We need an indoor foosball table for families and small offices, two to four players, about 5,000 a year. Dealers tell us the same things every time: children get poked by rods on the far side, the ball dies in the corners, and nobody agrees on the score. So nothing may come out of the side opposite a player's hands, the ball has to find its own way back into play, and the table should count goals by itself, in daylight too, without a mains lead. I want eight hours of play from a set of ordinary batteries, and children shouldn't get at those without a tool. Usual line-up: eight rods, eleven players a side, standard 35 mm ball. A goal should stay in, not bounce back out.

Keep it under 1.6 m long and 0.9 m wide without the handles, with the rim between 75 cm and 1 m off the floor. Under 65 kg, so that two people can shift it, and the legs must come off for delivery. Floors are often 20 mm out and the ball must lie still anyway. Each of four players needs a safe place for a 66 mm drinks can. People will lean on the rim (750 N), rest 150 N on a handle that's pulled right out, slam rods into their stops with about 660 N, and twist a jammed rod with 5 Nm.

It has to leave the works for €190 or less. We're an ordinary games and furniture maker: tube and sheet-metal shop with welding and powder coating, injection moulding, and a wood shop with saws, CNC routers, veneer presses and a spray line. Outside we can get castings, extrusions, sintered and rubber parts, plating, thermoforming and circuit boards.

**Design reasoning**

**Rods that never come out on the far side**

The rods decide the table, so I start there. A plain rod through both walls is cheapest, but it comes out opposite the handle by at least its stroke, 334 mm on the defence rod. A rod carried only in the near wall stays inside, but a bushing 29 mm long would have to steady a rod that reaches almost 700 mm in. I choose a telescope: the handle's tube slides over a fixed guide rod that is bolted to the far wall.

The guide rod is 10 mm cold-drawn C45, 500 mm long. The tube is 16 mm S355 with an 11.1 mm bore. Its wall is 2.45 mm thick. The M4 screws stop 0.45 mm short of the bore, so each engages 2 mm, almost three turns of thread. At full pull, tube and guide rod still overlap by 137 mm on the defence rod, the worst one. An acetal sleeve in the tube's end and an acetal ring on the guide rod's tip keep steel off steel. The acetal bushing in the near wall has 0.3 mm of play over a 6 mm land and flares 3 degrees from there, so that a slightly bent tube doesn't bind.

Figures swing on a 72 mm radius, so neighbouring rods need more than 144 mm between them. I take 147 mm, which leaves 3 mm between the feet. A foot can touch a ball whose centre is √(89.5² − 62.5²) = 64 mm from its rod, so a 19 mm band between rods stays out of reach. Stretching the table to 1.6 m would allow a pitch of 168 mm and widen that band to 40 mm. I stay short: seven pitches and 80.5 mm at each end make a field 1190 mm long.

The field is 704 mm wide. Five midfielders at 128 mm, with a 102 mm stroke and 23 mm feet, leave gaps of 3 mm, which no ball passes. The keeper's middle moves 119 mm each way across a 210 mm goal.

Each figure is two ABS shells welded together, because a solid one, about 27 mm thick at the chest, would sink and cool slowly. Two sintered steel saddles, clamped on the tube by M4 screws, drive it. A jam of 5 Nm puts about 260 N on each saddle, or 11 MPa on the ABS beside it. For a slam I take 660 N. It passes from a rubber bumper through a nylon washer into the last figure's shoulder, or on the goal rods into a stop collar, and so to two saddles: 330 N / (8 × 2.9 mm) = 14 MPa.

**A ball that can't hide**

The outermost feet stop 33.5 mm from the side wall. A 35 mm ball lying against that wall would be touched by only 1.5 mm of foot. A sloping strip, 30 mm wide, therefore runs along each side, and a ramp of 200 × 250 mm fills each corner. A dished field would do the same, but would need a press tool and uneven figure heights. Ramps and strips lie in a recess 1 mm deep, so that their thin edges end flush. Feet clear the level field by 8 mm, and the keeper clears the ramp by 6.6 mm.

**Catching and counting a goal**

Only 89 mm lies between the goal wall and the end apron. A flat back there would return a hard shot, so the moulded goal box has a backstop that leans 45 degrees and turns the ball down, with 10 mm of dense foam on it. At 38 degrees a level shot that lost nothing in the foam would still come back at cos 76° = 24% of its speed; at 45 it goes straight down. That puts the backstop's lower edge 8 mm from the end apron. The ball rolls out beneath over a padded floor that falls 6.6 degrees to an opening in the end. The gap under the foam is 47 mm in the middle and 39 mm at its ends.

A flap switch would wear and could jam. I use an infrared beam across the box, about 29 mm above the middle of the padded floor and 30 mm from the backstop's foam. A 35 mm ball must break it, whether it rolls or slides down the foam. The beam is pulsed at 38 kHz and the receiver ignores steady daylight. Three AAA cells feed a microcontroller and two digits on one end deck; the small resistors on their circuit board aren't drawn. The cells sit behind a screwed door.

**Cabinet, legs and floor**

Lacquered birch plywood would be tougher, but €190 points to bought foil-faced MDF, which needs only saw, router and paint or bought tape on its cut edges. Weight settles the thickness: 25 mm cabinet walls and an 18 mm field would add about 11 kg and pass 65 kg. I use 18 mm walls and a 9 mm field held in grooves all round, with two braces under it.

The rounded corners are ABS covers; bending board to a 105 mm radius would cost more work. The side rims are straight, so they are sawn from a PVC extrusion. The end rims turn two corners and are moulded. Bright trim is plated ABS. The guide rod's anchor is die-cast zinc, since the rod is pressed into it.

Upright legs near the ends would run into the goal walls. Mine are 25 mm MDF, bolted to the side aprons below the field and leaning 15.5 degrees, so that the feet still stand 636 mm from the middle. Four M8 bolts hold each leg. Panels across the ends and stretchers along the sides stop racking. The foot pads reach 403 mm from the table's centre line and the side rim 377 mm, so weight on that rim can't tip the table. Each foot turns on an M10 thread in a steel plate, and its stud is steadied by a deep hole in the leg.

Screws, bolts, inserts, dowels, edge bands, ball, cells, displays, sensors and microcontroller are bought.

**Putting it together**

The cabinet is built upside down: field, goal walls and side aprons first, then inserts and braces, goal boxes with foam and sensors, decks, end aprons and corners. Legs, panels and feet follow. Ramps, rims, serving rings and cup holders go in next, then the scoreboard. Then come the rods: bushings, guide rods, each tube fed through its bumpers and figures, and the handle driven on. The cells and their door go in at the end.

**Against the brief**

- Length: met, 1453 mm. Width: met, 807 mm over the feet.
- Rim height: met, 883 mm, and 908 mm with the feet out.
- Mass: met, 55 kg. Legs off: met, 16 bolts release the whole underframe.
- Nothing out on the far side: met, the tubes and their sleeves stop 10 mm short of that wall; only fixed bolt heads stand out, by 9.6 mm.
- Line-up and 35 mm ball: met; the tightest passage is 39 mm.
- Ball returns to play: met at walls and corners, which slope at least 2.7 degrees, missed in the 19 mm bands between rods. Rods set closer would let these feet collide, so I ask the buyer: may players put a ball that stops there back by hand? Missed too on the last 22 mm of field in each goal mouth, beyond the keeper's reach: the field must be made to slope into the goal there.
- Goals stay in: to be tested. A few fast, hopping shots may come back out. Before release, trial shots must stay in, or the foam and backstop must change.
- Counting in daylight: to be tested.
- Eight hours: to be tested. Cells of 1000 mAh allow 125 mA on average, so the controller holds each segment to 5 mA, a quarter of its rating. Two eights then take 14 × 5 = 70 mA, the two beams, lit half the time, 2 × 10 = 20 mA and their receivers 2 mA, which leaves 33 mA for the controller.
- Batteries behind a tool: met.
- 20 mm floors: met, 25 mm of adjustment. There is no jam nut; the table's weight holds the thread.
- Four cans: met; the holders are 67 mm wide at their narrowest.
- 750 N on the rim: to be tested. Over 100 mm its two ribs carry 750 / (2 × 1.5 × 100) = 2.5 MPa.
- 150 N on a pulled handle: to be tested, and tight. On the defence rod 150 N × 0.446 m = 67 Nm at the bushing. If all of that reached the nearest tapped holes, 54 mm further in, they would see 340 MPa with the figures lying flat, against a yield of 355. The notch at the threads isn't in that sum: fatigue there has to be worked out, and a stronger tube steel chosen if it governs.
- Slam and twist: to be tested; the bearing stresses above are low for ABS.
- €190: not costed; parts and labour have to be priced for 5,000 a year. Foil-faced board, extruded side rims and plated plastic trim serve it.

Three weak spots remain. The M8 inserts have only 13 mm of length in an 18 mm board; if they work loose in the rim test, bolts right through the apron must replace them. A figure pushed sideways on its body, not its shoulder, may yield at an estimated 600 N; a slam doesn't load it there, but if trial play damages any, the shells need a thicker wall. The plastic foot cone would creep under a hard-tightened nut, so that nut gets only 3 Nm beyond its running torque.

design.py (build123d, millimetres) builds the pieces and their assembly, and ends with product, the parts list, where each made piece names the folder of its shop programs. Its other words: bodies: what moves as one, the first standing still; joins: how the copies of a body hold; joints: a tree, each at 0 in the pose drawn; loose: taken away before the rest moves; stops: copies that meet at the end of a range; cables: drawn only; order: each copy with the way it comes from, and how far; show: about six seconds of the product at work; comes_out: pulls right out; carries: the load of its use; yearly: how many are made in a year; spec: the ratings, loads, sizes and flows of such a product. Part 1 of 2:

FILE: design.py
"""Foosball table with telescopic rods and an electronic scoreboard."""

from math import cos, radians, tan

from build123d import *


# Cabinet; its heights count from the aprons' lower edge
LENGTH, WIDTH, DEPTH, CABINET_Z = 1440, 740, 195, 670
BOARD, DECK_T, CORNER_R, BAND = 18, 15, 105, 1
FIELD_L, FIELD_Z, GOAL_W, GOAL_H, GOAL_R = 1190, 85, 210, 65, 8
FIELD_T, GROOVE, DECK_R, FIT, SLACK, WALL, DRAFT = 9, 6, 70, 0.2, 0.5, 2.5, 0.6
EAR_L, EAR_T = 27, 14  # the side aprons run on behind the corner covers
DOWEL_D, DOWEL_L, DOWEL_IN, DOWEL_Z = 8, 30, 12, (58, 122)
BRACE_X, BRACE_H, CABLE_Y, CABLE_Z, CABLE_HOLE = 200, 50, 160, 50, 14
CLAMP_W, CLAMP_H, CLAMP_Z = 19, 10, (138, 78)  # cable clamps at the red and the blue end
RAMP_L, RAMP_W, RAMP_H, RAMP_R, STRIP_W, STRIP_H = 200, 250, 13, 11, 30, 3.5  # slopes that roll the ball into reach
LAND = 1  # their thin edges, and the recess that sinks these flush with the field
RIM_W, RIM_H, RIM_R, RIM_OUT = 27, 18, 8, 6.5
RIM_GRIP, RIB = 10, 1.6
COVER_T, COVER_LAP = 3, 10
SHELF_X, SHELF_SCREW = 76, (84, 22)  # the cover's shelf under the deck
CUP_X, CUP_Y, CUP_D, CUP_LIP = 650, 240, 71, 82
CUP_H, CUP_WALL, CUP_HOLE = 50, 1.5, 72.5
SERVE_Z, SERVE_D, SERVE_T, SERVE_EAR = 146, 70, 3, 33
SERVE_HOLE, SERVE_SPIGOT = 48, 47
BEZEL_Z, BEZEL_W, BEZEL_H, BEZEL_R, BEZEL_LAP, BEZEL_WAIST = 78, 160, 75, 37, 7, 7
BACKSTOP_Z, BACKSTOP_BACK, BACKSTOP_LEAN, SHUT_OFF = 94, 81, 45, 3  # it turns a level shot straight down
GOAL_PAD, GOAL_MAT = (200, 75, 10), (80, 118, 5)  # foam on the backstop and on the floor
BOX_W, BOX_TOP, BOX_FLOOR, BOX_VEE, BOX_FALL, BOX_FLARE, BOX_R = 256, 162, 50, 10, 10, 2, 8
BOX_SCREW_Y, BOX_SCREW_Z, BEAM_Z, BEAM_BACK, BEAM_HOLE, BEAM_L = 117, (66, 146), 71, 47, 6.5, 8  # no ball passes between beam and foam
SHEET, ANGLE_LEG, ANGLE_W, ANGLE_HOLE = 1.5, 25, 20, 15  # steel brackets
TIE_T, TIE_Z, TIE_H, TIE_ROWS = 2, 90, 164, (-72, -52, 52, 72)  # the brackets that tie goal wall, side and end apron at each corner
TIE_SIDE, TIE_SLANT, TIE_HOLE, DRIVER_HOLE, DRIVER_AT = 32, 60, 6.6, 13, 17
DECK_BRACKET_Y, SCREW_HOLE, SMALL_HOLE, WOOD_HOLE, WOOD_HEAD = 165, 4, 3.2, 5, 8
PILOTS = {"Screw": (2.5, 16), "Deck screw": (2.5, 13), "Cup screw": (2, 13), "Stretcher screw": (2.8, 40), "Foot screw": (3, 40)}  # drill, screw's length
BALL_D, BALL_X, BALL_Y = 35, 255, -65

# Legs and levellers
FOOT_X, LEG_Z, LEG_W, LEG_T, LEAN = 636, 52, 152, 25, 15.5
PANEL_OUT, PANEL_UP, PANEL_H, STRETCHER_H = 25, 426, 300, 150
PANEL_BRACKET_PITCH, STRETCHER_LAP, STRETCHER_SCREW_Z = 230, 54, (-25, -75, -125)
LEG_BOLT_Z, LEG_BOLT_PITCH, BOLT_HOLE = (22, 54), 80, 9
LEG_INSERT, INSERT_PILOT = (8, 14, 13), 11  # thread, outside, length
FOOT_PLATE, PLATE_R, PLATE_SCREW_X, STUD_L, STUD_ROOM = (100, 20, 5), 4, (20, 40), 100, 85
PAD_D, PAD_H, PAD_T, CONE_D, CONE_TOP, CONE_Z = 128, 9, 3, 122, 28, 36
CONE_WALL, CONE_HUB, CONE_RIB, STUD_HOLE, BEAD, BEAD_Z = 3.5, 25, 1.8, 10.5, 0.7, 5
FOOT_PITCH, FOOT_TRAVEL = 1.5, (-86, 1)  # from out of its thread to fully in; it levels over the upper 25 mm

# Rods: pitches from the middle, figures, their spacing, and from their middle to the handle
RODS = {"goal": (3.5, 1, 0, 530), "defence": (2.5, 2, 280, 580), "midfield": (0.5, 5, 128, 480), "attack": (-1.5, 3, 198, 575)}
PUSHED = {"red": (16, 71, 8, 63), "blue": (62, 55, 14, 58)}  # how far each rod stands past the middle
ROD_PITCH, ROD_Z, TUBE_D = 147, 165, 16
GUIDE_D = 10
TUBE_WALL, BORE, TUBE_SHORT, LEAD_IN, PLAY = 2.5, 11.1, 6, 2, 0.3  # the bore is sized after tapping, which takes off the burrs
GUIDE_L, GUIDE_TAP, GUIDE_DRILL, NOSE_D, NOSE_L, TIGHT = 500, 15, 19, 8, 4, 0.08
RING_L, RING_AT, RING_SEAT = 12, 487, 8.6  # the bearing on the guide rod's tip and its groove
SLEEVE_D, SLEEVE_L, LIP_D, LIP_T, BARB, BARB_AT, BARB_HOLE, SLIT = 13, 20, 15, 1.2, 0.6, 16, 4.5, 1.6  # the bearing in the tube's end and its seat
FLANGE_D, FLANGE_H, BUSH_HEAD, DISH_D, DISH_H = 50, 5.5, 22.5, 20, 1.5
BUSH_D, BUSH_SUNK, BUSH_LAND, BUSH_FLARE = 20, 2, 6, 3  # the bore flares from a short land, so that a bent rod doesn't bind
BUSH_HOLE, SPIGOT, KEY_D, KEY_L, KEY_X = 28, 8, 4, 6, 19  # a peg keys each flange to the apron
FINGER_W, FINGER_TURN, FLANGE_RIB = 8, 45, 1.2  # the bushing's keys and snap fingers, and the ribs under its flanges
ANCHOR_HOLE, ANCHOR_D, ANCHOR_L = 16, 15.8, 17.7  # once the apron is squeezed, the washer lands on the guide rod
BUMPER_L, BUMPER_D, BUMPER_RIBS, ROD_WASHER_T, COLLAR_D, COLLAR_L, COLLAR_AT = 21, 25, (32, 32, 29), 1.5, 29, 18, 196
HANDLE_L, HANDLE_R, HANDLE = 120, 18, [(11.5, -1), (17, 6, 5), (10.5, 27, 35), (16.2, 55, 90), (16.2, 121)]  # corners of its outline
HANDLE_BORE, HANDLE_KNURL, STRETCH = 113, 30, 0.8  # the handle is driven home on the tube's knurled end
SADDLE_D, SADDLE_T, SADDLE_HOLE = 8, 3, 4.3  # steel lugs that the rod screws clamp on the tube; they drive the figures, and keep the tips short of the bore

# Figure, about the rod: height, thickness, width
SHIRT = [(-15, 21, 25), (-7, 25, 28), (3, 27, 31), (12, 22, 31), (18, 10, 15)]
SHORTS = [(-32, 18, 23), (-14, 19, 23.5)]
LEGS = [(-56, 10, 16), (-47, 13, 20), (-40, 12, 19), (-31, 14, 21.5)]
BOOT = [(-72, 5, 20), (-66, 14, 23), (-55, 13, 20)]
HOLLOW = [(-69, 5, 16), (-64, 9, 17), (-56, 4, 10), (-32, 7.5, 15), (-28, 13, 18), (-14, 14, 19), (3, 22, 26), (11, 17, 24), (19, 7, 7.5), (28, 13, 13.5), (35, 14, 14.5), (38, 7, 7.5)]
HEAD = [(-0.5, [(0, 22), (6, 22), (11, 38.5, 4), (3, 41, 12), (0, 41)]),  # hair, face and nose: how far forward, and half section
        (1.2, [(0, 15), (6.3, 15), (6.3, 19.5), (8.6, 23, 4), (8.3, 36), (0, 36)]),
        (8.5, [(0, 25.5), (3, 26.5, 0.8), (0, 34)])]
SHOULDERS, ARM_R = 34, 11
PEGS, PEG_D, PEG_L = {-62: 5.5, 31: 7.5}, 2.5, 2.5  # in the boot and the head, and the heights of their bosses
RIDGE_W, RIDGE_H, RIDGE_OUT = 0.7, 0.3, 0.9  # the weld's energy director, and how far it lies from the hollow

# Scoreboard
SCORE_X, SCORE_W, SCORE_H, SCORE_D, SCORE_LEAN, SCORE_R = 660, 220, 58, 60, 10, 8
FACE_W, FACE_H, FACE_Z, FACE_SUNK, DIGIT_X, BUTTON_X, BUTTON_D = 192, 47, 22, 2, 43, 9, 8
DIGIT = (20, 27.7, 8.4)  # 0.8 inch seven-segment display
CHIP, CHIP_UP = (17.9, 10.3, 2.6), 11  # microcontroller, above the buttons
WELL_X, WELL_Y, WELL_D = 11, 83, 8
PCB_W, PCB_H, PCB_T, PCB_UP, PCB_BACK, PCB_SCREW = 112, 36, 1.6, 2, 9, (25, -4)
BASE_L, BASE_W, BASE_X, BASE_HOLE_Y, POST_HOLE = 190, 42, -2.5, 12, (2.3, 9)
PLUG_PITCH, PLUG_UP, SWITCH_W, SWITCH_H, SWITCH_TRAVEL = 8, -10, 6, 3.6, 0.3
HATCH_W, HATCH_H, HATCH_Z, DOOR_T, DOOR_LAP, DOOR_SCREW, HOOK_W = 50, 35, 25, 2, 3, 22, 20  # battery door in the back
HOLDER, HOLDER_SUNK, HOLDER_FLOOR, HOLDER_PILOT, CRADLE_D, CRADLE_H = (53, 36, 13), 21.5, 1.5, 2, 10.6, 9.4
CELL_D, CELL_L, CELL_PITCH = 10.3, 44.3, 11.5  # three AAA cells

# Standard parts. Pan heads: thread, head, its height, point. Hexagons: thread, across flats. Washers: bore, outside, thickness.
ST35, ST29, M6, M8, M10 = (3.5, 6.6, 2.9, 2.8), (2.9, 5.5, 2.4, 2.3), (6, 10), (8, 13), (10, 16)
WASHER_T, ANCHOR_BOLT_L, CORNER_BOLT_L, FOOT_NUT_H = 3, 16, 25, 10
M6_WASHER, M8_WASHER, M8_SPRING, ROD_WASHER = (6.4, 30, WASHER_T), (9, 28, WASHER_T), (8.1, 14.8, 2), (16.5, 30, ROD_WASHER_T)
ROD_SCREW = (4, 5, 7.6, 2.2)  # thread, length, head, its height

SIDE_Y, GOAL_X, END_X = WIDTH / 2 - BOARD, FIELD_L / 2, LENGTH / 2 - BOARD  # inner faces
CORNER_X, CORNER_Y = LENGTH / 2 - CORNER_R, WIDTH / 2 - CORNER_R
BACK_X = GOAL_X + BOARD
CHAMBER = END_X - BACK_X
BOX_L = CHAMBER - SLACK
BEAM_Y = BOX_W / 2 - WALL + BOX_FLARE * (BEAM_BACK - BEAM_HOLE) / BOX_L
UNDER_FIELD, UNDER_DECK, APRON_H = FIELD_Z - FIELD_T, DEPTH - DECK_T, DEPTH + RIM_GRIP
LEG_Y, LEG_FOOT = SIDE_Y - LEG_T, LEG_Z - CABINET_Z
SCREW_SEAT, TONGUE = TUBE_D / 2 + SADDLE_T, FIELD_T - LAND
TIE_END = (CHAMBER - TIE_SIDE) * tan(radians(TIE_SLANT))
BAND_X = BAND / cos(radians(LEAN))
X, Y, Z = Vector(1, 0, 0), Vector(0, 1, 0), Vector(0, 0, 1)
UP, DOWN = (Align.CENTER, Align.CENTER, Align.MIN), (Align.CENTER, Align.CENTER, Align.MAX)
STANDING, CUT, SIGNS = (Align.CENTER, Align.MIN), Mode.SUBTRACT, (1, -1)


# Places. The table's blue half is its red half turned round.

HALVES = {"red": Pos(Z=CABINET_Z), "blue": Pos(Z=CABINET_Z) * Rot(Z=180)}


def at(origin, z_dir, x_dir):
    return Location(Plane(origin, x_dir, z_dir))


def on(carriers, *places):
    return [carrier * place for carrier in carriers for place in places]


def twice(*places):
    return on(HALVES.values(), *places)


def leg_x(z):
    """The middle of a leg at a height of the cabinet."""
    return FOOT_X - (z - LEG_FOOT) * tan(radians(LEAN))


def figure_spots(kind):
    _, count, spacing, _ = RODS[kind]
    return [(k - (count - 1) / 2) * spacing for k in range(count)]


def screw_spots(kind):
    """Two screws in each figure and collar."""
    along = figure_spots(kind) + [s * COLLAR_AT for s in SIGNS if kind == "goal"]
    return [at((s * SCREW_SEAT, 0, z), s * X, Z) for z in along for s in SIGNS]


def shoulder(kind):
    """From a rod's middle to the face that backs its washer and bumper."""
    return COLLAR_AT + COLLAR_L / 2 if kind == "goal" else figure_spots(kind)[-1] + SHOULDERS / 2


def tube_ends(kind):
    return TUBE_SHORT - shoulder(kind) - ROD_WASHER_T - BUMPER_L, RODS[kind][3] + HANDLE_BORE


def rod_places(team, kind, pushed):
    """All that moves with a rod; its z points to the handle, its x the way the figures face."""
    rod = [HALVES[team] * at((RODS[kind][0] * ROD_PITCH, -pushed, ROD_Z), Y, -X)]
    ways = on(rod, Rot(), Rot(X=180))
    figures = on(rod, *[at((0, 0, z), Y, X) for z in figure_spots(kind)])
    return {
        f"{kind.title()} tube": rod,
        f"{team.title()} figure front": figures,
        f"{team.title()} figure back": figures,
        "Stop collar": on(ways, Pos(Z=COLLAR_AT)) if kind == "goal" else [],
        "Rod washer": on(ways, Pos(Z=shoulder(kind))),
        "Bumper": on(ways, Pos(Z=shoulder(kind) + ROD_WASHER_T)),
        "Sleeve": on(rod, Pos(Z=tube_ends(kind)[0]) * Rot(X=180)),
        "Handle": on(rod, Pos(Z=RODS[kind][3])),
        "Saddle": on(rod, *screw_spots(kind)),
        "Rod screw": on(rod, *screw_spots(kind)),
    }


ROD_PLACES = {f"{team} {kind}": rod_places(team, kind, pushed) for team in HALVES for kind, pushed in zip(RODS, PUSHED[team])}
BUSHINGS = twice(*[at((rod[0] * ROD_PITCH, SIDE_Y + BOARD / 2, ROD_Z), Y, X) for rod in RODS.values()])
ANCHORS = twice(*[at((rod[0] * ROD_PITCH, -SIDE_Y, ROD_Z), Y, X) for rod in RODS.values()])

SIDES, GOAL_WALLS, ENDS = twice(at((0, SIDE_Y, 0), -Y, X)), twice(at((GOAL_X, 0, 0), -X, -Y)), twice(at((END_X, 0, 0), -X, -Y))
DECKS, BOXES = twice(at((GOAL_X, 0, UNDER_DECK), -Z, Y)), twice(at((BACK_X, 0, 0), X, Y))
BRACES = twice(at((BRACE_X, 0, UNDER_FIELD - BRACE_H / 2), X, Y))
COVERS = twice(*[Pos(CORNER_X, s * CORNER_Y) * Rot(Z=s * 45) for s in SIGNS])
SERVING_CUPS = on(SIDES, Pos(0, SERVE_Z, -BOARD) * Rot(Y=180))
DOWELS = twice(*[at((GOAL_X + BOARD / 2, s * (SIDE_Y + DOWEL_IN - DOWEL_L / 2), z), s * Y, X) for s in SIGNS for z in DOWEL_Z])
BOX_HOLES = [Pos(s * BOX_SCREW_Y, z, WALL) for s in SIGNS for z in BOX_SCREW_Z]
BACKSTOP, BACKSTOP_EDGE = (Pos(0, BACKSTOP_Z, BACKSTOP_BACK) * Rot(X=turn) for turn in (180 - BACKSTOP_LEAN, -90 - SHUT_OFF))
VALLEY = Vector(0, -BOX_FALL, BOX_L - WALL)
MATS = [at(VALLEY / 2 + (0, BOX_FLOOR + WALL - BOX_VEE, WALL), VALLEY.cross(Vector(BOX_W / 2 - WALL + BOX_FLARE / 4, s * BOX_VEE)), VALLEY) * Pos(0, s * (GOAL_MAT[1] / 2 + SLACK)) for s in SIGNS]
BEAM_ENDS = [at((-s * BEAM_Y, BEAM_Z, BEAM_BACK), s * X, Y) for s in SIGNS]

LEFT_LEGS, RIGHT_LEGS = (twice(at((FOOT_X, s * (LEG_Y + LEG_T / 2), LEG_FOOT), -Y, X)) for s in SIGNS)
PANELS = twice(Pos(FOOT_X, 0, LEG_FOOT) * Rot(Y=-LEAN) * at((PANEL_OUT - BOARD, 0, PANEL_UP), -X, -Y))
STRETCHERS = twice(at((0, LEG_Y - BOARD, 0), -Y, X))
STRETCHER_HOLES = [Pos(s * (leg_x(z) - LEG_W / 2 + STRETCHER_LAP / 2), z) for s in SIGNS for z in STRETCHER_SCREW_Z]
LEG_HOLES = [(leg_x(z) + s * LEG_BOLT_PITCH / 2, z) for z in LEG_BOLT_Z for s in SIGNS]
INSERT_HOLES = [Pos(s * x, z) for s in SIGNS for x, z in LEG_HOLES]
FEET = twice(*[Pos(FOOT_X, s * (LEG_Y + LEG_T / 2), -CABINET_Z) for s in SIGNS])
FOOT_PLATES = on(FEET, Pos(Z=LEG_Z) * Rot(X=180))
PLATE_HOLES = [Pos(s * x, 0, FOOT_PLATE[2]) for s in SIGNS for x in PLATE_SCREW_X]

ANGLE_SCREWS = [Pos(ANGLE_HOLE, 0, SHEET), at((SHEET, 0, ANGLE_HOLE), X, Y)]
TIE_WALL_SCREWS = [at((TIE_T, ANGLE_HOLE, z), X, Y) for z in TIE_ROWS]
TIE_END_SCREWS = [at((CHAMBER - TIE_T, TIE_END + ANGLE_HOLE, z), -X, Y) for z in TIE_ROWS]
TIE_BOLTS = [at((ANGLE_HOLE, TIE_T, z), Y, X) for z in (TIE_ROWS[0], TIE_ROWS[-1])]
FRAME_BRACKETS = on(BRACES, *[at((s * SIDE_Y, 0, 0), Z, -s * X) for s in SIGNS])
DECK_BRACKETS = twice(*[at((BACK_X, s * DECK_BRACKET_Y, UNDER_DECK), X, -Z) for s in SIGNS])
PANEL_BRACKETS = on(PANELS, *[at((s * LEG_Y, v * PANEL_BRACKET_PITCH / 2, 0), Z, -s * X) for s in SIGNS for v in SIGNS])
TIES = twice(*[at((BACK_X, s * SIDE_Y, TIE_Z), -s * Z, X) for s in SIGNS])

SCOREBOARD = HALVES["red"] * Pos(SCORE_X, 0, DEPTH)
FACE = Pos(-SCORE_D / 2, 0) * Rot(Y=SCORE_LEAN) * at((FACE_SUNK, 0, FACE_Z), -X, -Y)
PCB = FACE * Pos(Z=-PCB_BACK)
DIGITS, BUTTONS = ([Pos(s * x, 0) for s in SIGNS] for x in (DIGIT_X, BUTTON_X))
PCB_HOLES = [Pos(s * PCB_SCREW[0], PCB_SCREW[1]) for s in SIGNS]
WELLS = [Pos(WELL_X, s * WELL_Y, WALL) for s in SIGNS]
HATCH = Pos(SCORE_D / 2, 0) * Rot(Y=-SCORE_LEAN) * at((0, 0, HATCH_Z), X, Y)
BATTERY = HATCH * Pos(Z=-HOLDER_SUNK)
CELLS = [Pos(0, k * CELL_PITCH, HOLDER_FLOOR + CRADLE_D / 2) * Rot(Y=90 if k else -90) * Pos(Z=-CELL_L / 2) for k in (-1, 0, 1)]
HOLDER_HOLES = [Pos(0, s * CELL_PITCH, HOLDER_FLOOR) for s in SIGNS]
POST_PILOTS = [(PCB * p * Pos(Z=-PCB_T), POST_HOLE[0]) for p in PCB_HOLES] + [(BATTERY * p * Pos(Z=-HOLDER_FLOOR), HOLDER_PILOT) for p in HOLDER_HOLES]

SCREWS = {
    "frame": on(FRAME_BRACKETS, *ANGLE_SCREWS) + on(DECK_BRACKETS, ANGLE_SCREWS[0]),
    "boxes": on(BOXES, *BOX_HOLES),
    "ends": on(TIES, *TIE_END_SCREWS),
    "ties": on(TIES, *TIE_WALL_SCREWS),
    "panels": on(PANEL_BRACKETS, *ANGLE_SCREWS),
    "scoreboard": on(on([SCOREBOARD], *WELLS), Pos(Z=WALL)),
}
DECK_SCREWS = {
    "brackets": on(DECK_BRACKETS, ANGLE_SCREWS[1]),
    "covers": on(COVERS, *[at((SHELF_SCREW[0], s * SHELF_SCREW[1], UNDER_DECK - RIB), -Z, X) for s in SIGNS]),
}

PLACES = {
    "Playfield": [Pos(Z=CABINET_Z + UNDER_FIELD)],
    "Side apron": SIDES,
    "Goal wall": GOAL_WALLS,
    "End apron": ENDS,
    "Scoreboard deck": DECKS[:1],
    "Deck": DECKS[1:],
    "Deck band": on(DECKS, at((0, BAND, -DECK_T / 2), -Y, X)),
    "Brace": BRACES,
    "Dowel": DOWELS,
    "Left corner ramp": twice(Pos(GOAL_X, SIDE_Y, FIELD_Z - LAND) * Rot(Z=180)),
    "Right corner ramp": twice(Pos(GOAL_X, -SIDE_Y, FIELD_Z - LAND)),
    "Edge strip": twice(Pos(0, -SIDE_Y, FIELD_Z - LAND)),
    "Corner cover": COVERS,
    "Side rim": twice(Pos(0, WIDTH / 2, DEPTH)),
    "End rim": twice(Pos(GOAL_X, 0, DEPTH)),
    "Cup holder": twice(*[Pos(CUP_X, s * CUP_Y, DEPTH) for s in SIGNS]),
    "Serving cup": SERVING_CUPS,
    "Serving ring": on(SIDES, Pos(0, SERVE_Z)),
    "Goal box": BOXES,
    "Goal pad": on(BOXES, BACKSTOP * Pos(0, -GOAL_PAD[1] / 2)),
    "Goal mat": on(BOXES, *MATS),
    "Return bezel": on(ENDS, Pos(0, BEZEL_Z, -BOARD) * Rot(Y=180)),
    "Angle bracket": FRAME_BRACKETS + DECK_BRACKETS + PANEL_BRACKETS,
    "End bracket": TIES,
    "Corner bolt": on(on(TIES, *TIE_BOLTS), Pos(Z=-TIE_T - EAR_T) * Rot(X=180)),
    "Corner nut": on(TIES, *TIE_BOLTS),
    "Screw": sum(SCREWS.values(), []),
    "Deck screw": sum(DECK_SCREWS.values(), []),
    "Cup screw": on(SERVING_CUPS, Pos(0, -SERVE_EAR, SERVE_T)),
    "Left leg": LEFT_LEGS,
    "Right leg": RIGHT_LEGS,
    "Leg band": on(LEFT_LEGS + RIGHT_LEGS, *[Pos(s * (LEG_W - BAND_X) / 2, 0) for s in SIGNS]),
    "Leg panel": PANELS,
    "Stretcher": STRETCHERS,
    "Stretcher screw": on(STRETCHERS, *STRETCHER_HOLES),
    "Leg insert": on(SIDES, *INSERT_HOLES),
    "Leg washer": on(on(SIDES, *INSERT_HOLES), Pos(Z=LEG_T)),
    "Lock washer": on(on(SIDES, *INSERT_HOLES), Pos(Z=LEG_T + WASHER_T)),
    "Leg bolt": on(on(SIDES, *INSERT_HOLES), Pos(Z=LEG_T + WASHER_T + M8_SPRING[2])),
    "Foot plate": FOOT_PLATES,
    "Foot screw": on(FOOT_PLATES, *PLATE_HOLES),
    "Foot pad": FEET,
    "Foot cone": FEET,
    "Foot stud": on(FEET, Pos(Z=CONE_Z - CONE_WALL) * Rot(X=180)),
    "Foot nut": on(FEET, Pos(Z=CONE_Z)),
    "Bushing": on(BUSHINGS, Rot(Z=-FINGER_TURN)),
    "Bushing flange": on(on(BUSHINGS, Rot(), Rot(X=180)), Pos(Z=BOARD / 2)),
    "Rod anchor": ANCHORS,
    "Guide rod": on(ANCHORS, Pos(Z=-ANCHOR_L)),

    "Guide ring": on(ANCHORS, Pos(Z=RING_AT - ANCHOR_L)),
    "Anchor washer": on(ANCHORS, Pos(Z=-BOARD) * Rot(X=180)),
    "Anchor bolt": on(ANCHORS, Pos(Z=-BOARD - WASHER_T) * Rot(X=180)),
    **{piece: [p for rod in ROD_PLACES.values() for p in rod.get(piece, [])] for pieces in ROD_PLACES.values() for piece in pieces},
    "Ball": [Pos(BALL_X, BALL_Y, CABINET_Z + FIELD_Z + BALL_D / 2)],
    "Scoreboard hood": [SCOREBOARD],
    "Scoreboard base": [SCOREBOARD],
    "Circuit board": [SCOREBOARD * PCB * Pos(Z=-PCB_T)],

    "Board screw": on([SCOREBOARD * PCB], *PCB_HOLES),
    "LED digit": on([SCOREBOARD * PCB], *DIGITS),
    "Controller": [SCOREBOARD * PCB * Pos(0, CHIP_UP)],
    "Switch": on([SCOREBOARD * PCB], *BUTTONS),
    "Switch button": on([SCOREBOARD * PCB], *BUTTONS),
    "Beam emitter": on(BOXES, BEAM_ENDS[0]),
    "Beam sensor": on(BOXES, BEAM_ENDS[1]),
    "Cable clamp": [half * at((BACK_X, s * CABLE_Y, z), X, Y) for half, z in zip(HALVES.values(), CLAMP_Z) for s in SIGNS],
    "Battery holder": [SCOREBOARD * BATTERY],
    "Holder screw": on([SCOREBOARD * BATTERY], *HOLDER_HOLES),
    "Cell": on([SCOREBOARD * BATTERY], *CELLS),
    "Battery door": [SCOREBOARD * HATCH],
    "Door screw": [SCOREBOARD * HATCH * Pos(0, DOOR_SCREW, DOOR_T)],
}


def section(*corners):
    """An outline through corners; a third number rounds that corner."""
    with BuildSketch() as outline:
        Polygon(*[corner[:2] for corner in corners], align=None)
        for x, y, *radius in corners:
            if radius:
                fillet(outline.vertices().sort_by_distance((x, y))[0], *radius)
    return outline.sketch


def revolved(*corners):
    """A round body from the corners (radius, height) of its half section."""
    with BuildPart() as body:
        with BuildSketch(Plane.XZ):
            add(section(*corners))
        revolve(axis=Axis.Z)
    return body.part


# MDF boards. Aprons, walls and decks are drawn on their inner face, and lie below it.

def drill_pilots(board, place):
    """A pilot hole for each screw that ends in the board."""
    for screw, (drill, length) in PILOTS.items():
        tips = [place.inverse() * p * Pos(Z=-length) for p in PLACES[screw]]
        if tips := [tip for tip in tips if board.part.is_inside(tip.position)]:
            with Locations(tips):
                Cylinder(drill / 2, length, align=UP, mode=CUT)


def drill_dowels(place):
    with Locations(on([place.inverse()], *DOWELS)):
        Cylinder(DOWEL_D / 2, DOWEL_L + 2, mode=CUT)


def make_side_apron(rebated=True):
    with BuildPart() as apron:
        with BuildSketch():
            Rectangle(2 * (CORNER_X + EAR_L), APRON_H, align=STANDING)
            with Locations((0, SERVE_Z)):
                Circle(SERVE_HOLE / 2, mode=CUT)
        extrude(amount=-BOARD)
        for s, hole, key in zip(SIGNS, (BUSH_HOLE, ANCHOR_HOLE), (BOARD, KEY_L + 1)):
            with Locations([(s * rod[0] * ROD_PITCH, ROD_Z) for rod in RODS.values()]):
                Hole(hole / 2)
                with Locations((s * KEY_X, 0)):
                    Hole(KEY_D / 2, key)
        with BuildSketch(Pos(0, UNDER_FIELD)):  # groove for the playfield
            Rectangle(LENGTH, TONGUE + SLACK, align=STANDING)
        extrude(amount=-GROOVE, mode=CUT)
        if rebated:
            with Locations([(s * (CORNER_X + EAR_L / 2), APRON_H / 2, -EAR_T) for s in SIGNS]):
                Box(EAR_L, APRON_H, BOARD, align=DOWN, mode=CUT)
        with Locations(on([SIDES[0].inverse()], *PLACES["Corner bolt"])):
            Hole(TIE_HOLE / 2)
        with Locations(INSERT_HOLES):
            Hole(INSERT_PILOT / 2, LEG_INSERT[2] + 1)
        drill_dowels(SIDES[0])
        drill_pilots(apron, SIDES[0])
    return apron.part


def make_goal_wall():
    with BuildPart() as wall:
        with BuildSketch():
            Rectangle(2 * SIDE_Y, UNDER_DECK, align=STANDING)
            with Locations((0, FIELD_Z - GROOVE)):
                RectangleRounded(GOAL_W, GOAL_H + GROOVE, GOAL_R, align=STANDING, mode=CUT)
            with Locations([(s * CABLE_Y, CABLE_Z) for s in SIGNS]):
                Circle(CABLE_HOLE / 2, mode=CUT)
        extrude(amount=-BOARD)
        with BuildSketch(Pos(0, UNDER_FIELD)):
            Rectangle(WIDTH, TONGUE + SLACK, align=STANDING)
        extrude(amount=-GROOVE, mode=CUT)
        drill_dowels(GOAL_WALLS[0])
        drill_pilots(wall, GOAL_WALLS[0])
    return wall.part


def bezel_outline(inset, mode=Mode.ADD):
    RectangleRounded(BEZEL_W - 2 * inset, BEZEL_H - 2 * inset, BEZEL_R - inset, mode=mode)


def make_end_apron():
    with BuildPart() as apron:
        with BuildSketch():
            Rectangle(2 * CORNER_Y, APRON_H, align=STANDING)
            with Locations((0, BEZEL_Z)):
                bezel_outline(BEZEL_LAP - FIT / 2, CUT)
        extrude(amount=-BOARD)
        with BuildSketch(Pos(0, UNDER_DECK)):
            Rectangle(WIDTH, DECK_T + SLACK, align=STANDING)
        extrude(amount=-GROOVE, mode=CUT)
        drill_pilots(apron, ENDS[0])
    return apron.part


def make_deck(scoreboard=False):
    with BuildPart() as deck:
        with BuildSketch() as plan:
            with Locations((0, BAND)):
                Rectangle(2 * (SIDE_Y - FIT), END_X + GROOVE - SLACK - GOAL_X - BAND, align=STANDING)
            fillet(plan.vertices().group_by(Axis.Y)[-1], DECK_R)
            with Locations([(s * CUP_Y, CUP_X - GOAL_X) for s in SIGNS]):
                Circle(CUP_HOLE / 2, mode=CUT)
            if scoreboard:
                with Locations([(s * BASE_HOLE_Y, SCORE_X + BASE_X - GOAL_X) for s in SIGNS]):
                    Circle(CABLE_HOLE / 2, mode=CUT)
        extrude(amount=-DECK_T)
        drill_pilots(deck, DECKS[0] if scoreboard else DECKS[1])
    return deck.part


def level_field():
    """What the recess for the ramps and strips leaves standing."""
    with BuildSketch() as level:
        Rectangle(2 * (GOAL_X - RAMP_L - FIT), 2 * (SIDE_Y - STRIP_W - FIT))
        Rectangle(LENGTH, 2 * (SIDE_Y - RAMP_W - FIT))
        fillet(level.vertices().sort_by_distance((0, 0))[:4], RAMP_R)
    return level.sketch


def make_playfield():
    with BuildPart() as field:
        Box(FIELD_L + 2 * (GROOVE - SLACK), 2 * (SIDE_Y + GROOVE - SLACK), FIELD_T, align=UP)
        with BuildSketch(Plane.XY.offset(FIELD_T)):
            Rectangle(LENGTH, WIDTH)
            add(level_field(), mode=CUT)
        extrude(amount=-LAND, mode=CUT)
    return field.part


def make_brace():
    with BuildPart() as brace:
        Box(2 * SIDE_Y, BRACE_H, BOARD, align=DOWN)
        with GridLocations(2 * CABLE_Y, 0, 2, 1):
            Hole(CABLE_HOLE / 2)
        drill_pilots(brace, BRACES[0])
    return brace.part


def leaning(wide):
    """A board of that width at the slant of the legs."""
    top, high = leg_x(UNDER_FIELD) - FOOT_X, UNDER_FIELD - LEG_FOOT
    with BuildPart() as board:
        with BuildSketch():
            Polygon((-wide / 2, 0), (wide / 2, 0), (top + wide / 2, high), (top - wide / 2, high), align=None)
        extrude(amount=LEG_T / 2, both=True)
    return board.part


def make_leg(place):
    with BuildPart() as leg:
        add(leaning(LEG_W - 2 * BAND_X))
        with Locations([(x - FOOT_X, z - LEG_FOOT) for x, z in LEG_HOLES]):
            Hole(BOLT_HOLE / 2)
        with Locations(Plane.XZ):
            Hole(STUD_HOLE / 2, STUD_ROOM)  # steadies the end of the stud
        drill_pilots(leg, place)
    return leg.part


def make_leg_panel():
    with BuildPart() as panel:
        Box(2 * LEG_Y, PANEL_H, BOARD, align=DOWN)
        drill_pilots(panel, PANELS[0])
    return panel.part


def make_stretcher():
    with BuildPart() as stretcher:
        with BuildSketch(Pos(0, -STRETCHER_H)):
            Trapezoid(2 * (leg_x(-STRETCHER_H) - LEG_W / 2 + STRETCHER_LAP), STRETCHER_H, 90 - LEAN, align=STANDING)
        extrude(amount=-BOARD)
        with Locations(STRETCHER_HOLES):
            CounterSinkHole(WOOD_HOLE / 2, WOOD_HEAD / 2, counter_sink_angle=90)
    return stretcher.part


# Brackets

def make_angle_bracket():
    t, leg = SHEET, ANGLE_LEG
    with BuildPart() as bracket:
        with BuildSketch(Plane.XZ):
            add(section((0, 0, 2 * t), (leg, 0), (leg, t), (t, t, t), (t, leg), (0, leg)))
        extrude(amount=ANGLE_W / 2, both=True)
        with Locations(ANGLE_SCREWS):
            Hole(SCREW_HOLE / 2, t)
    return bracket.part


def make_end_bracket():
    """Flanges on the goal wall and the side apron, a web across the corner, and a flange on the end apron."""
    t, leg = TIE_T, ANGLE_LEG
    side, end = (t * tan(radians(bend / 2)) for bend in (TIE_SLANT, 90 - TIE_SLANT))
    with BuildPart() as bracket:
        with BuildSketch():
            add(section((0, leg), (0, 0, 2 * t), (TIE_SIDE, 0, 2 * t), (CHAMBER, TIE_END, 2 * t), (CHAMBER, TIE_END + leg),
                        (CHAMBER - t, TIE_END + leg), (CHAMBER - t, TIE_END + end, t), (TIE_SIDE - side, t, t), (t, t, t), (t, leg)))
        extrude(amount=TIE_H / 2, both=True)
        with Locations(TIE_WALL_SCREWS + TIE_END_SCREWS):
            Hole(SCREW_HOLE / 2, t)
        with Locations(TIE_BOLTS):
            Hole(TIE_HOLE / 2, t)
        with Locations(Pos(TIE_SIDE, 0) * Rot(Z=TIE_SLANT)), Locations([at((DRIVER_AT, 0, z), Y, X) for z in TIE_ROWS]):
            Hole(DRIVER_HOLE / 2, t)
    return bracket.part


# Trim

def rim_section():
    """About the apron's outer face: one rib grips that face, two stand on the apron's edge."""
    with BuildSketch() as rim:
        with Locations((RIM_OUT - RIM_W / 2, 0)):
            Trapezoid(RIM_W, RIM_H, 89, align=STANDING)
            fillet(rim.vertices().group_by(Axis.Y)[-1], RIM_R)
            Trapezoid(RIM_W - 2 * (WALL - FIT), RIM_H - WALL, 89, align=STANDING, mode=CUT)
        fillet(rim.vertices().group_by(Axis.Y)[-2], RIM_R - WALL)
        fillet(rim.vertices().group_by(Axis.Y)[0].sort_by(Axis.X)[::3], RIB)
        for x, foot in ((RIB / 2, 0), (-BOARD / 4, RIM_GRIP), (-BOARD * 2 / 3, RIM_GRIP)):
            with Locations((x, RIM_H - WALL + 0.5)):
                Trapezoid(RIB, RIM_H - WALL + 0.5 - foot, 90 - DRAFT, rotation=180, align=STANDING)
        fillet(rim.vertices().sort_by_distance((RIB, RIM_H - WALL))[0], 1)
    return rim.sketch


def make_side_rim():
    with BuildPart() as rim:
        with BuildSketch(Plane.YZ):
            add(rim_section())
        extrude(amount=GOAL_X, both=True)
    return rim.part


def make_end_rim():
    reach = LENGTH / 2 - GOAL_X
    with BuildPart() as rim:
        with BuildLine():
            FilletPolyline((0, WIDTH / 2), (reach, WIDTH / 2), (reach, -WIDTH / 2), (0, -WIDTH / 2), radius=CORNER_R)
        with BuildSketch(at((0, WIDTH / 2, 0), X, Y)):
            add(rim_section())
        sweep()
    return rim.part


def make_corner_cover():
    with BuildPart() as cover:
        with BuildSketch():
            for r, mode in ((CORNER_R + COVER_T, Mode.ADD), (CORNER_R, CUT)):
                with Locations(Rot(Z=-45) * Pos(-CORNER_R, -CORNER_R)):
                    RectangleRounded(2 * (CORNER_R + r), 2 * (CORNER_R + r), r, mode=mode)
            with Locations(Rot(Z=-45) * Pos(-COVER_LAP, -COVER_LAP)):
                Rectangle(2 * CORNER_R, 2 * CORNER_R, align=Align.MIN, mode=Mode.INTERSECT)
        extrude(amount=DEPTH)
        with BuildPart():  # shelf, slotted for two screws
            with BuildSketch(at((CORNER_R + COVER_T, 0, UNDER_DECK), -X, Y)):
                Rectangle(3 * SHELF_SCREW[1], RIB + FIT, align=STANDING)
            extrude(amount=CORNER_R + COVER_T - SHELF_X, taper=DRAFT)
            Cylinder(CORNER_R + COVER_T / 2, DEPTH, align=UP, mode=Mode.INTERSECT)
            with BuildSketch():
                for s in SIGNS:
                    SlotCenterPoint((SHELF_X, s * SHELF_SCREW[1]), (SHELF_SCREW[0], s * SHELF_SCREW[1]), SCREW_HOLE)
            extrude(amount=DEPTH, mode=CUT)
    return cover.part


def make_corner_ramp(hand):
    """Two slopes, toward the goal and toward the defence; the edge strip's section runs on into it."""
    cell = 0.4 * Vector(RAMP_L, RAMP_W)
    with BuildSketch() as plan, Locations((hand * RAMP_L / 2, 0)):
        Rectangle(RAMP_L, RAMP_W, align=STANDING)
        fillet(plan.vertices().sort_by_distance((0, 0))[-1], RAMP_R)
    with BuildSketch() as pockets, Locations((hand * (cell.X + RIB), cell.Y + RIB)), GridLocations(cell.X, cell.Y, 2, 2):
        Rectangle(cell.X - RIB, cell.Y - RIB)
    with BuildPart() as ramp:
        add(make_edge_strip(RAMP_L).moved(Pos(hand * RAMP_L / 2, 0)))
        for outline, top, taper, mode in ((plan, RAMP_H, 0, Mode.ADD), (pockets, RAMP_H - WALL, DRAFT, CUT)):
            with BuildPart(mode=mode):
                extrude(outline.sketch, RAMP_H + 1, taper=taper)
                for slope in ((hand * (RAMP_H - LAND), 0, RAMP_L), (0, RAMP_H - LAND, RAMP_W)):
                    split(bisect_by=Plane((0, 0, top), z_dir=slope), keep=Keep.BOTTOM)
        for way in (hand * X, Y):
            split(bisect_by=Plane(FIT * way, z_dir=way - tan(radians(1)) * Z))
    return ramp.part


def make_edge_strip(length=2 * (GOAL_X - RAMP_L - FIT)):
    with BuildPart() as strip:
        with BuildSketch(Plane.YZ):
            Polygon((0, 0), (STRIP_W, 0), (STRIP_W, LAND), (0, STRIP_H), align=None)
        extrude(amount=length / 2, both=True)
    return strip.part


def make_cup_holder():
    r, lip, t = CUP_D / 2, CUP_LIP / 2, CUP_WALL
    return revolved((0, -CUP_H), (r - 0.5, -CUP_H, 4), (r, 0), (lip, 0), (lip, t, 1), (r - t, t, 2), (r - t - 0.5, t - CUP_H, 2.5), (0, t - CUP_H))


def make_serving_ring():
    r, deep = SERVE_SPIGOT / 2, FIT - BOARD / 2
    return revolved((r - 2, 0), (r - 1.9, deep), (r - 0.1, deep), (r, 0), (SERVE_D / 2, 0), (SERVE_D / 2, SERVE_T, 1.5), (r - 1.9, SERVE_T, 2.5))


def make_serving_cup():
    with BuildPart() as cup:
        add(make_serving_ring())
        with BuildSketch(Pos(0, -SERVE_EAR)) as ear:
            Polygon((-13, 5), (0, -10), (13, 5), align=None)
            fillet(ear.vertices().sort_by(Axis.Y)[0], 4)
        extrude(amount=SERVE_T)
        with Locations((0, -SERVE_EAR)):
            Hole(SMALL_HOLE / 2)
    return cup.part


def make_return_bezel():
    with BuildPart() as bezel:
        for inset, mode in ((0, Mode.ADD), (BEZEL_LAP + COVER_T, CUT)):
            with BuildSketch():
                with BuildLine():
                    ends = [CenterArc((s * (BEZEL_W - BEZEL_H) / 2, 0), BEZEL_H / 2 - inset, -s * 90 - BEZEL_WAIST, 180 + 2 * BEZEL_WAIST) for s in SIGNS]
                    for one, other in (ends, ends[::-1]):
                        TangentArc(one @ 1, other @ 0, tangent=one % 1)
                make_face()
            extrude(amount=COVER_T, mode=mode)
        fillet(bezel.edges().group_by(Axis.Z)[-1], WALL)
        with BuildSketch():  # spigot
            bezel_outline(BEZEL_LAP)
            bezel_outline(BEZEL_LAP + 2, CUT)
        extrude(amount=-BOARD, taper=DRAFT)
    return bezel.part


def make_goal_box(drilled=True):
    """A hood behind the goal mouth stops the shot; the ball rolls out under it, and rests against the sill of the return opening."""
    with BuildPart() as box:
        for wall, mode in ((0, Mode.ADD), (WALL, CUT)):
            for z, grow, fall in ((wall, -wall, 0), (BOX_L, BOX_FLARE - wall, BOX_FALL)):
                side, top, floor = BOX_W / 2 + grow, BOX_TOP + grow, BOX_FLOOR + wall - fall
                with BuildSketch(Plane.XY.offset(z)) as outline:
                    Polygon((0, floor - BOX_VEE), (side, floor), (side, top), (-side, top), (-side, floor), align=None)
                    fillet(outline.vertices(), BOX_R - wall)
            loft(ruled=True, mode=mode)
        fillet(box.edges().filter_by_position(Axis.Z, WALL - FIT, WALL + FIT), 1)
        for wall, mode in ((WALL, Mode.ADD), (0, CUT)):
            with BuildPart(mode=mode):
                with BuildSketch(Pos(0, FIELD_Z - GROOVE)):
                    RectangleRounded(GOAL_W + 2 * wall, GOAL_H + GROOVE + wall, GOAL_R + wall, align=STANDING)
                extrude(amount=BOX_L, taper=1)
                split(bisect_by=Plane(BACKSTOP).offset(-wall))
                if wall:
                    split(bisect_by=Plane(BACKSTOP_EDGE))
        with Locations(BOX_HOLES):
            Hole(SCREW_HOLE / 2)
        if drilled:
            with Locations(BEAM_ENDS[0]):
                Hole(BEAM_HOLE / 2)
    return box.part


# Levellers

def make_foot_plate():
    with BuildPart() as plate:
        Box(*FOOT_PLATE, align=UP)
        fillet(plate.edges().filter_by(Axis.Z), PLATE_R)
        Hole(M10[0] / 2)
        with Locations(PLATE_HOLES):
            CounterSinkHole(WOOD_HOLE / 2, WOOD_HEAD / 2, counter_sink_angle=90)
    return plate.part


def make_foot_cone():
    r, top, under = CONE_D / 2, CONE_TOP / 2, CONE_Z - CONE_WALL
    with BuildPart() as cone:
        add(revolved((0, PAD_T), (r + BEAD, PAD_T), (r + BEAD, BEAD_Z), (r, BEAD_Z), (r - 0.1, PAD_H + 2, 3), (top, CONE_Z, 3), (0, CONE_Z)))
        with BuildPart(mode=CUT):  # pockets between six ribs and the hub
            with BuildSketch(Plane.XY.offset(PAD_T)):
                Circle(r - CONE_WALL)
                Circle(CONE_HUB / 2, mode=CUT)
                with PolarLocations(0, 3):
                    Rectangle(CONE_D, CONE_RIB, mode=CUT)
            extrude(amount=CONE_Z, taper=DRAFT)
            add(revolved((0, 0), (r, 0), (r, PAD_H + 2 - CONE_WALL), (top, under), (0, under)), mode=Mode.INTERSECT)
        with BuildSketch(Plane.XY.offset(under)):  # takes the head of an ISO 4017 M10 bolt
            RegularPolygon((M10[1] + FIT) / 2, 6, major_radius=False)
        extrude(amount=-CONE_Z, taper=-DRAFT, mode=CUT)
        Hole(STUD_HOLE / 2)
    return cone.part

def make_foot_pad():
    """Stretched over the bead of the cone."""
    r, seat, lip = PAD_D / 2, (CONE_D - STRETCH) / 2, BEAD_Z + FIT
    return revolved((r - 20, 0), (r, 0, 2), (r, PAD_H, 2), (seat, PAD_H), (seat, lip), (seat + BEAD, lip), (seat + BEAD, PAD_T), (r - 20, PAD_T))

# Rods

def make_tube(kind):
    (start, end), r = tube_ends(kind), TUBE_D / 2
    seat, point = start + SLEEVE_L + 1, (SLEEVE_D - BORE) / 2 / tan(radians(59))  # drilled for the sleeve
    with BuildPart() as tube:
        add(revolved((SLEEVE_D / 2, start), (r - STRETCH, start), (r, start + LEAD_IN), (r, end - LEAD_IN), (r - STRETCH, end), (BORE / 2, end),
                     (BORE / 2, seat + point), (SLEEVE_D / 2, seat)))
        with Locations(screw_spots(kind)):
            Hole(ROD_SCREW[0] / 2, SCREW_SEAT - GUIDE_D / 2)
        with Locations(at((0, 0, start + BARB_AT), Y, X)):
            Hole(BARB_HOLE / 2)
    return tube.part


def make_guide_rod():
    """Its root is knurled, and pressed through the anchor."""
    r, knurl = GUIDE_D / 2, (GUIDE_D + TIGHT) / 2
    with BuildPart() as rod:
        add(revolved((0, 0), (r - PLAY, 0), (knurl, LEAD_IN), (knurl, ANCHOR_L), (r, ANCHOR_L), (r, GUIDE_L - NOSE_L), (NOSE_D / 2, GUIDE_L), (0, GUIDE_L)))
        with BuildSketch(Plane.XY.offset(RING_AT)):
            Circle(r)
            Circle(RING_SEAT / 2, mode=CUT)
        extrude(amount=(RING_L + PLAY) / 2, both=True, mode=CUT)
        Hole(M6[0] / 2, GUIDE_TAP)
        Hole(2.5, GUIDE_DRILL)
    return rod.part


def make_guide_ring():
    """Split, to spring over the guide rod's nose and to let the air past."""
    bore, r, end = (RING_SEAT + FIT / 2) / 2, (BORE - FIT) / 2, RING_L / 2
    with BuildPart() as ring:
        add(revolved((bore, 0), (r, 0), (r, end - 1), (r - FIT, end), (bore + 0.06, end)))
        mirror(about=Plane.XY)
        with Locations((r, 0)):
            Box(r, SLIT, RING_L, mode=CUT)
    return ring.part


def make_sleeve():
    bore, r = (GUIDE_D + FIT) / 2, (SLEEVE_D - FIT / 2) / 2
    with BuildPart() as sleeve:
        add(revolved((bore + 0.19, -SLEEVE_L), (r - 0.3, -SLEEVE_L), (r, 1 - SLEEVE_L), (r, 0), (LIP_D / 2, 0), (LIP_D / 2, LIP_T), (bore, LIP_T)))
        with BuildSketch(Plane.YZ):  # two barbed fingers, which the guide rod keeps from springing back
            with Locations((r, -BARB_AT)):
                Polygon((-FIT, 1.8), (-FIT, -1.8), (BARB, 1.2), (BARB, 1.8), align=None)
            mirror(about=Plane.YZ)
        extrude(amount=1, both=True)
        with Locations((0, 0, -LEAD_IN)):
            Box(LIP_D, SLIT, SLEEVE_L, align=DOWN, mode=CUT)
    return sleeve.part


def flange_dome():
    r = FLANGE_D / 2
    with BuildPart() as dome:
        add(revolved((0, 2.5), (r - 10, 2.5), (r - 3, 1), (r - 2.5, 0), (r, 0), (r, 3, 1.5), (r - 8, 4.2), (r - 10, FLANGE_H, 2), (0, FLANGE_H)))
        with BuildSketch(Pos(KEY_X, 0, 2.5)):
            Circle((KEY_D - FIT / 2) / 2)
        extrude(amount=-2.5 - KEY_L, taper=1)
    return dome.part


def make_bushing_flange():
    """One is glued into each face of the apron. Turned over, the outer one has its keyways across those of the inner one."""
    bore, head = (BUSH_D + FIT / 2) / 2, (BUSH_HEAD + PLAY) / 2
    r, lean = (BUSH_HOLE - FIT / 2) / 2, tan(radians(DRAFT))
    with BuildPart() as flange:
        add(flange_dome())
        add(revolved((0, -SPIGOT), (r - lean * SPIGOT, -SPIGOT), (r + lean * 3, 3), (0, 3)))
        for turn in range(30, 180, 60):  # ribs take the bumper's blow to the apron
            with BuildSketch():
                Rectangle(FLANGE_D - 3, FLANGE_RIB, rotation=turn)
            extrude(amount=WALL + FIT, taper=-1)
        with BuildSketch():
            Circle(bore + BARB)
            Rectangle(FLANGE_D, FINGER_W + FIT, rotation=FINGER_TURN, mode=Mode.INTERSECT)
            Circle(bore)
        extrude(amount=SPIGOT, both=True, taper=-DRAFT, mode=CUT)
        with BuildSketch(Plane.XY.offset(FLANGE_H - BUSH_SUNK)):
            Circle(head)
        extrude(amount=BUSH_SUNK, taper=-1, mode=CUT)
    return flange.part


def bushing_slits():
    with BuildPart() as slits:
        with BuildSketch(Plane.XY.offset(BUSH_LAND / 2 + SLACK)), GridLocations(0, FINGER_W, 1, 2):
            Rectangle(BUSH_HEAD, SLIT)
        extrude(amount=BOARD, taper=-1)
    return slits.part


def make_bushing():
    """Its head and two keys lie in the inner flange; two barbed fingers pass those keyways, and catch in the outer one."""
    end, bore, r, land = BOARD / 2 + FLANGE_H, (TUBE_D + PLAY) / 2, BUSH_D / 2, BUSH_LAND / 2
    mouth, seat = bore + (end - land) * tan(radians(BUSH_FLARE)), end - BUSH_SUNK
    with BuildPart() as bushing:
        add(revolved((r - 1, seat + PLAY), (r + BARB, seat + PLAY), (r + BARB, seat + 2 * PLAY), (r - FIT / 2, end), (r - 1, end)))
        add(revolved((r - 1, -seat), (r + BARB, -seat), (r + BARB, -BOARD / 2), (r - 1, -BOARD / 2)))
        Box(FLANGE_D, FINGER_W, FLANGE_D, mode=Mode.INTERSECT)
        add(revolved((bore, land), (bore, -land), (mouth, -end), (BUSH_HEAD / 2, -end), (BUSH_HEAD / 2, -seat), (r, -seat), (r, seat), (r - FIT, end), (mouth, end)))
        add(bushing_slits(), mode=CUT)
    return bushing.part


def make_rod_anchor():
    with BuildPart() as anchor:
        add(flange_dome())
        add(revolved((0, -ANCHOR_L), (ANCHOR_D / 2 - 0.3, -ANCHOR_L, 1), (ANCHOR_D / 2, 2.5, 1), (ANCHOR_D / 2 + 2, 2.5), (0, FLANGE_H)))
        with Locations((0, 0, FLANGE_H)):
            Cone(DISH_D / 2 - DISH_H, DISH_D / 2, DISH_H, align=DOWN, mode=CUT)
        Hole(GUIDE_D / 2)
    return anchor.part


def push_on_bore(depth):
    """The tight bore of a soft piece, with a lead-in for the tube."""
    r = (TUBE_D - STRETCH) / 2
    return revolved((0, 0), (TUBE_D / 2, 0), (r, LEAD_IN), (r, depth), (0, depth))


def make_bumper():
    rib = BUMPER_L / len(BUMPER_RIBS)
    with BuildPart() as bumper:
        with BuildSketch(Plane.XZ):
            Rectangle(BUMPER_D / 2, BUMPER_L, align=Align.MIN)
            for k, d in enumerate(BUMPER_RIBS):
                with Locations(((d - rib + 1) / 2, (k + 0.5) * rib)):
                    Circle((rib - 1) / 2)
        revolve(axis=Axis.Z)
        with Locations(Pos(), Pos(Z=BUMPER_L) * Rot(X=180)):
            add(push_on_bore(BUMPER_L / 2), mode=CUT)
    return bumper.part


def make_saddle():
    with BuildPart() as saddle:
        Cylinder(SADDLE_D / 2, 2 * SADDLE_T, align=DOWN)
        Hole(SADDLE_HOLE / 2)
        with Locations((0, 0, -SCREW_SEAT)):
            Cylinder(TUBE_D / 2, 2 * SADDLE_D, rotation=(0, 90, 0), mode=CUT)
    return saddle.part


def saddle_seats(*ways):
    with Locations([Plane(way * BORE / 2, z_dir=way) for way in ways]):
        Cone((SADDLE_D + TIGHT) / 2, (SADDLE_D + PLAY) / 2, 10, align=UP, mode=CUT)


def make_stop_collar():
    bore, r, end = (TUBE_D + FIT) / 2, COLLAR_D / 2, COLLAR_L / 2
    with BuildPart() as collar:
        add(revolved((bore, -end), (bore + 1.5, -end), (r, -end / 2, 10), (r, end, 2), (bore + 0.16, end)))
        with BuildSketch(Plane.XY.offset(end)):  # cored out beside the screws
            Circle(r - 2.2)
            Circle(bore + 1.8, mode=CUT)
            Rectangle(COLLAR_D, SADDLE_D + 4, mode=CUT)
        extrude(amount=-COLLAR_L * 2 / 3, taper=DRAFT, mode=CUT)
        saddle_seats(X, -X)
    return collar.part


def make_handle():
    with BuildPart() as handle:
        add(revolved((0, 0), (HANDLE_R, 0), (HANDLE_R, HANDLE_L - 3.5, 3), (7, HANDLE_L, 25), (0, HANDLE_L)))
        for turn in range(0, 180, 45):  # eight flats
            with BuildSketch(Rot(Z=turn + 22.5) * Rot(X=90)):
                add(section((0, -1), *HANDLE, (0, HANDLE[-1][1])))
                mirror(about=Plane.YZ)
            extrude(amount=20, both=True, mode=Mode.INTERSECT)
        add(push_on_bore(HANDLE_BORE), mode=CUT)
    return handle.part


def lofted(rows, legs=False, ruled=False):
    with BuildPart() as body:
        for z, thick, wide in rows:
            with BuildSketch(Plane.XY.offset(z)):
                if legs:
                    with GridLocations(0, wide - thick, 1, 2):
                        Circle(thick / 2)
                else:
                    SlotOverall(wide, thick, rotation=90)
        loft(ruled=ruled)
    return body.part


def weld_ridge():
    with BuildPart() as ridge:
        for s, mode in zip(SIGNS, (Mode.ADD, CUT)):
            with BuildSketch(Plane.YZ):
                Polygon(*[(side * wide / 2, z) for side in SIGNS for z, _, wide in HOLLOW[::side]], align=None)
                offset(amount=RIDGE_OUT + s * RIDGE_W / 2, kind=Kind.INTERSECTION)
            extrude(amount=RIDGE_H, dir=-X, taper=s * 45, mode=mode)
        Box(TUBE_D, SHOULDERS, TUBE_D + 2, mode=CUT)
    return ridge.part


def make_figure(front):
    # A figure is two welded shells, for an even wall
    way = X if front else -X
    with BuildPart() as figure:
        add([lofted(SHIRT), lofted(SHORTS), lofted(LEGS, legs=True), lofted(BOOT)])
        add(revolved((0, -SHOULDERS / 2), (ARM_R, -SHOULDERS / 2, 2), (ARM_R, SHOULDERS / 2, 2), (0, SHOULDERS / 2)), rotation=(90, 0, 0))
        for x, corners in HEAD:
            with Locations((x, 0, 0)):
                add(revolved(*corners))
        add(lofted(HOLLOW, ruled=True), mode=CUT)
        for z, r, high in [(0, SADDLE_D / 2 + 2, SCREW_SEAT)] + [(z, PEG_D, high) for z, high in PEGS.items()]:  # bosses for the saddle and the pegs
            with Locations(at((0, 0, z), way, Y)):
                Cone(r - FIT, r, high, align=UP)
        Cylinder((TUBE_D + FIT) / 2, 2 * SHOULDERS, rotation=(90, 0, 0), mode=CUT)
        split(bisect_by=Plane((0, 0, 0), z_dir=way))
        saddle_seats(way)
        if front:
            add(weld_ridge())
        with Locations([at((0, 0, z), X, Y) for z in PEGS]):  # pegs in the front locate the back
            if front:
                Cylinder((PEG_D - FIT / 2) / 2, PEG_L, align=DOWN)
            else:
                Hole(PEG_D / 2, PEG_L + 0.5)
    return figure.part


# Scoreboard

def arch(inset, sunk=0):
    """The hood's body, smaller all round by inset, and at the front by sunk more."""
    radius = SCORE_H / 2 + SCORE_W**2 / (8 * SCORE_H)
    with BuildPart() as body:
        with Locations((0, 0, SCORE_H - radius)):
            Cylinder(radius - inset, 4 * SCORE_D, rotation=(0, 90, 0))
        for turn, back in ((0, inset), (180, inset + sunk)):
            split(bisect_by=Plane(Rot(Z=turn) * Pos(SCORE_D / 2, 0) * Rot(Y=-90 - SCORE_LEAN)).offset(back))
        fillet(body.edges().filter_by(GeomType.ELLIPSE), SCORE_R - inset)
        split(bisect_by=Plane.XY)
    return body.part


def make_scoreboard_hood(drilled=True):
    with BuildPart() as hood:
        add(arch(0))
        with BuildSketch(FACE * Pos(0, WALL - FACE_Z)):  # sunk face
            with BuildLine():
                sill = Line((-FACE_W / 2, 0), (FACE_W / 2, 0))
                SagittaArc(sill @ 0, sill @ 1, FACE_H)
            make_face()
        extrude(amount=2 * FACE_SUNK, dir=-X, mode=CUT)
        with BuildPart(mode=CUT):
            add(arch(WALL, FACE_SUNK))
            with Locations(WELLS):
                Cone(WELL_D / 2 + 1.8, WELL_D / 2 + 2.4, SCORE_H, align=UP, mode=CUT)
            with BuildSketch(HATCH * Pos(0, DOOR_SCREW - DOOR_LAP)):  # boss for the door's screw
                Polygon((-2.9, 0), (2.9, 0), (3.1, 15), (-3.1, 15), align=None)
            extrude(amount=-POST_HOLE[1] - RIB, mode=CUT)
        with Locations(WELLS):
            Hole(SCREW_HOLE / 2)
            with Locations((0, 0, WALL)):
                Cone(WELL_D / 2 - 0.2, WELL_D / 2 + 0.4, SCORE_H, align=UP, mode=CUT)
        with BuildSketch(FACE):
            with Locations(DIGITS):
                RectangleRounded(DIGIT[0] + 1, DIGIT[1] + 1.5, 0.8)
            with Locations(BUTTONS):
                Circle(BUTTON_D / 2 + 0.75)
        extrude(amount=2 * WALL, dir=X, mode=CUT)
        with BuildSketch(HATCH):
            Rectangle(HATCH_W, HATCH_H)
        extrude(amount=2 * WALL, dir=-X, mode=CUT)
        if drilled:
            with Locations(HATCH * Pos(0, DOOR_SCREW)):
                Hole(POST_HOLE[0] / 2, POST_HOLE[1])
    return hood.part
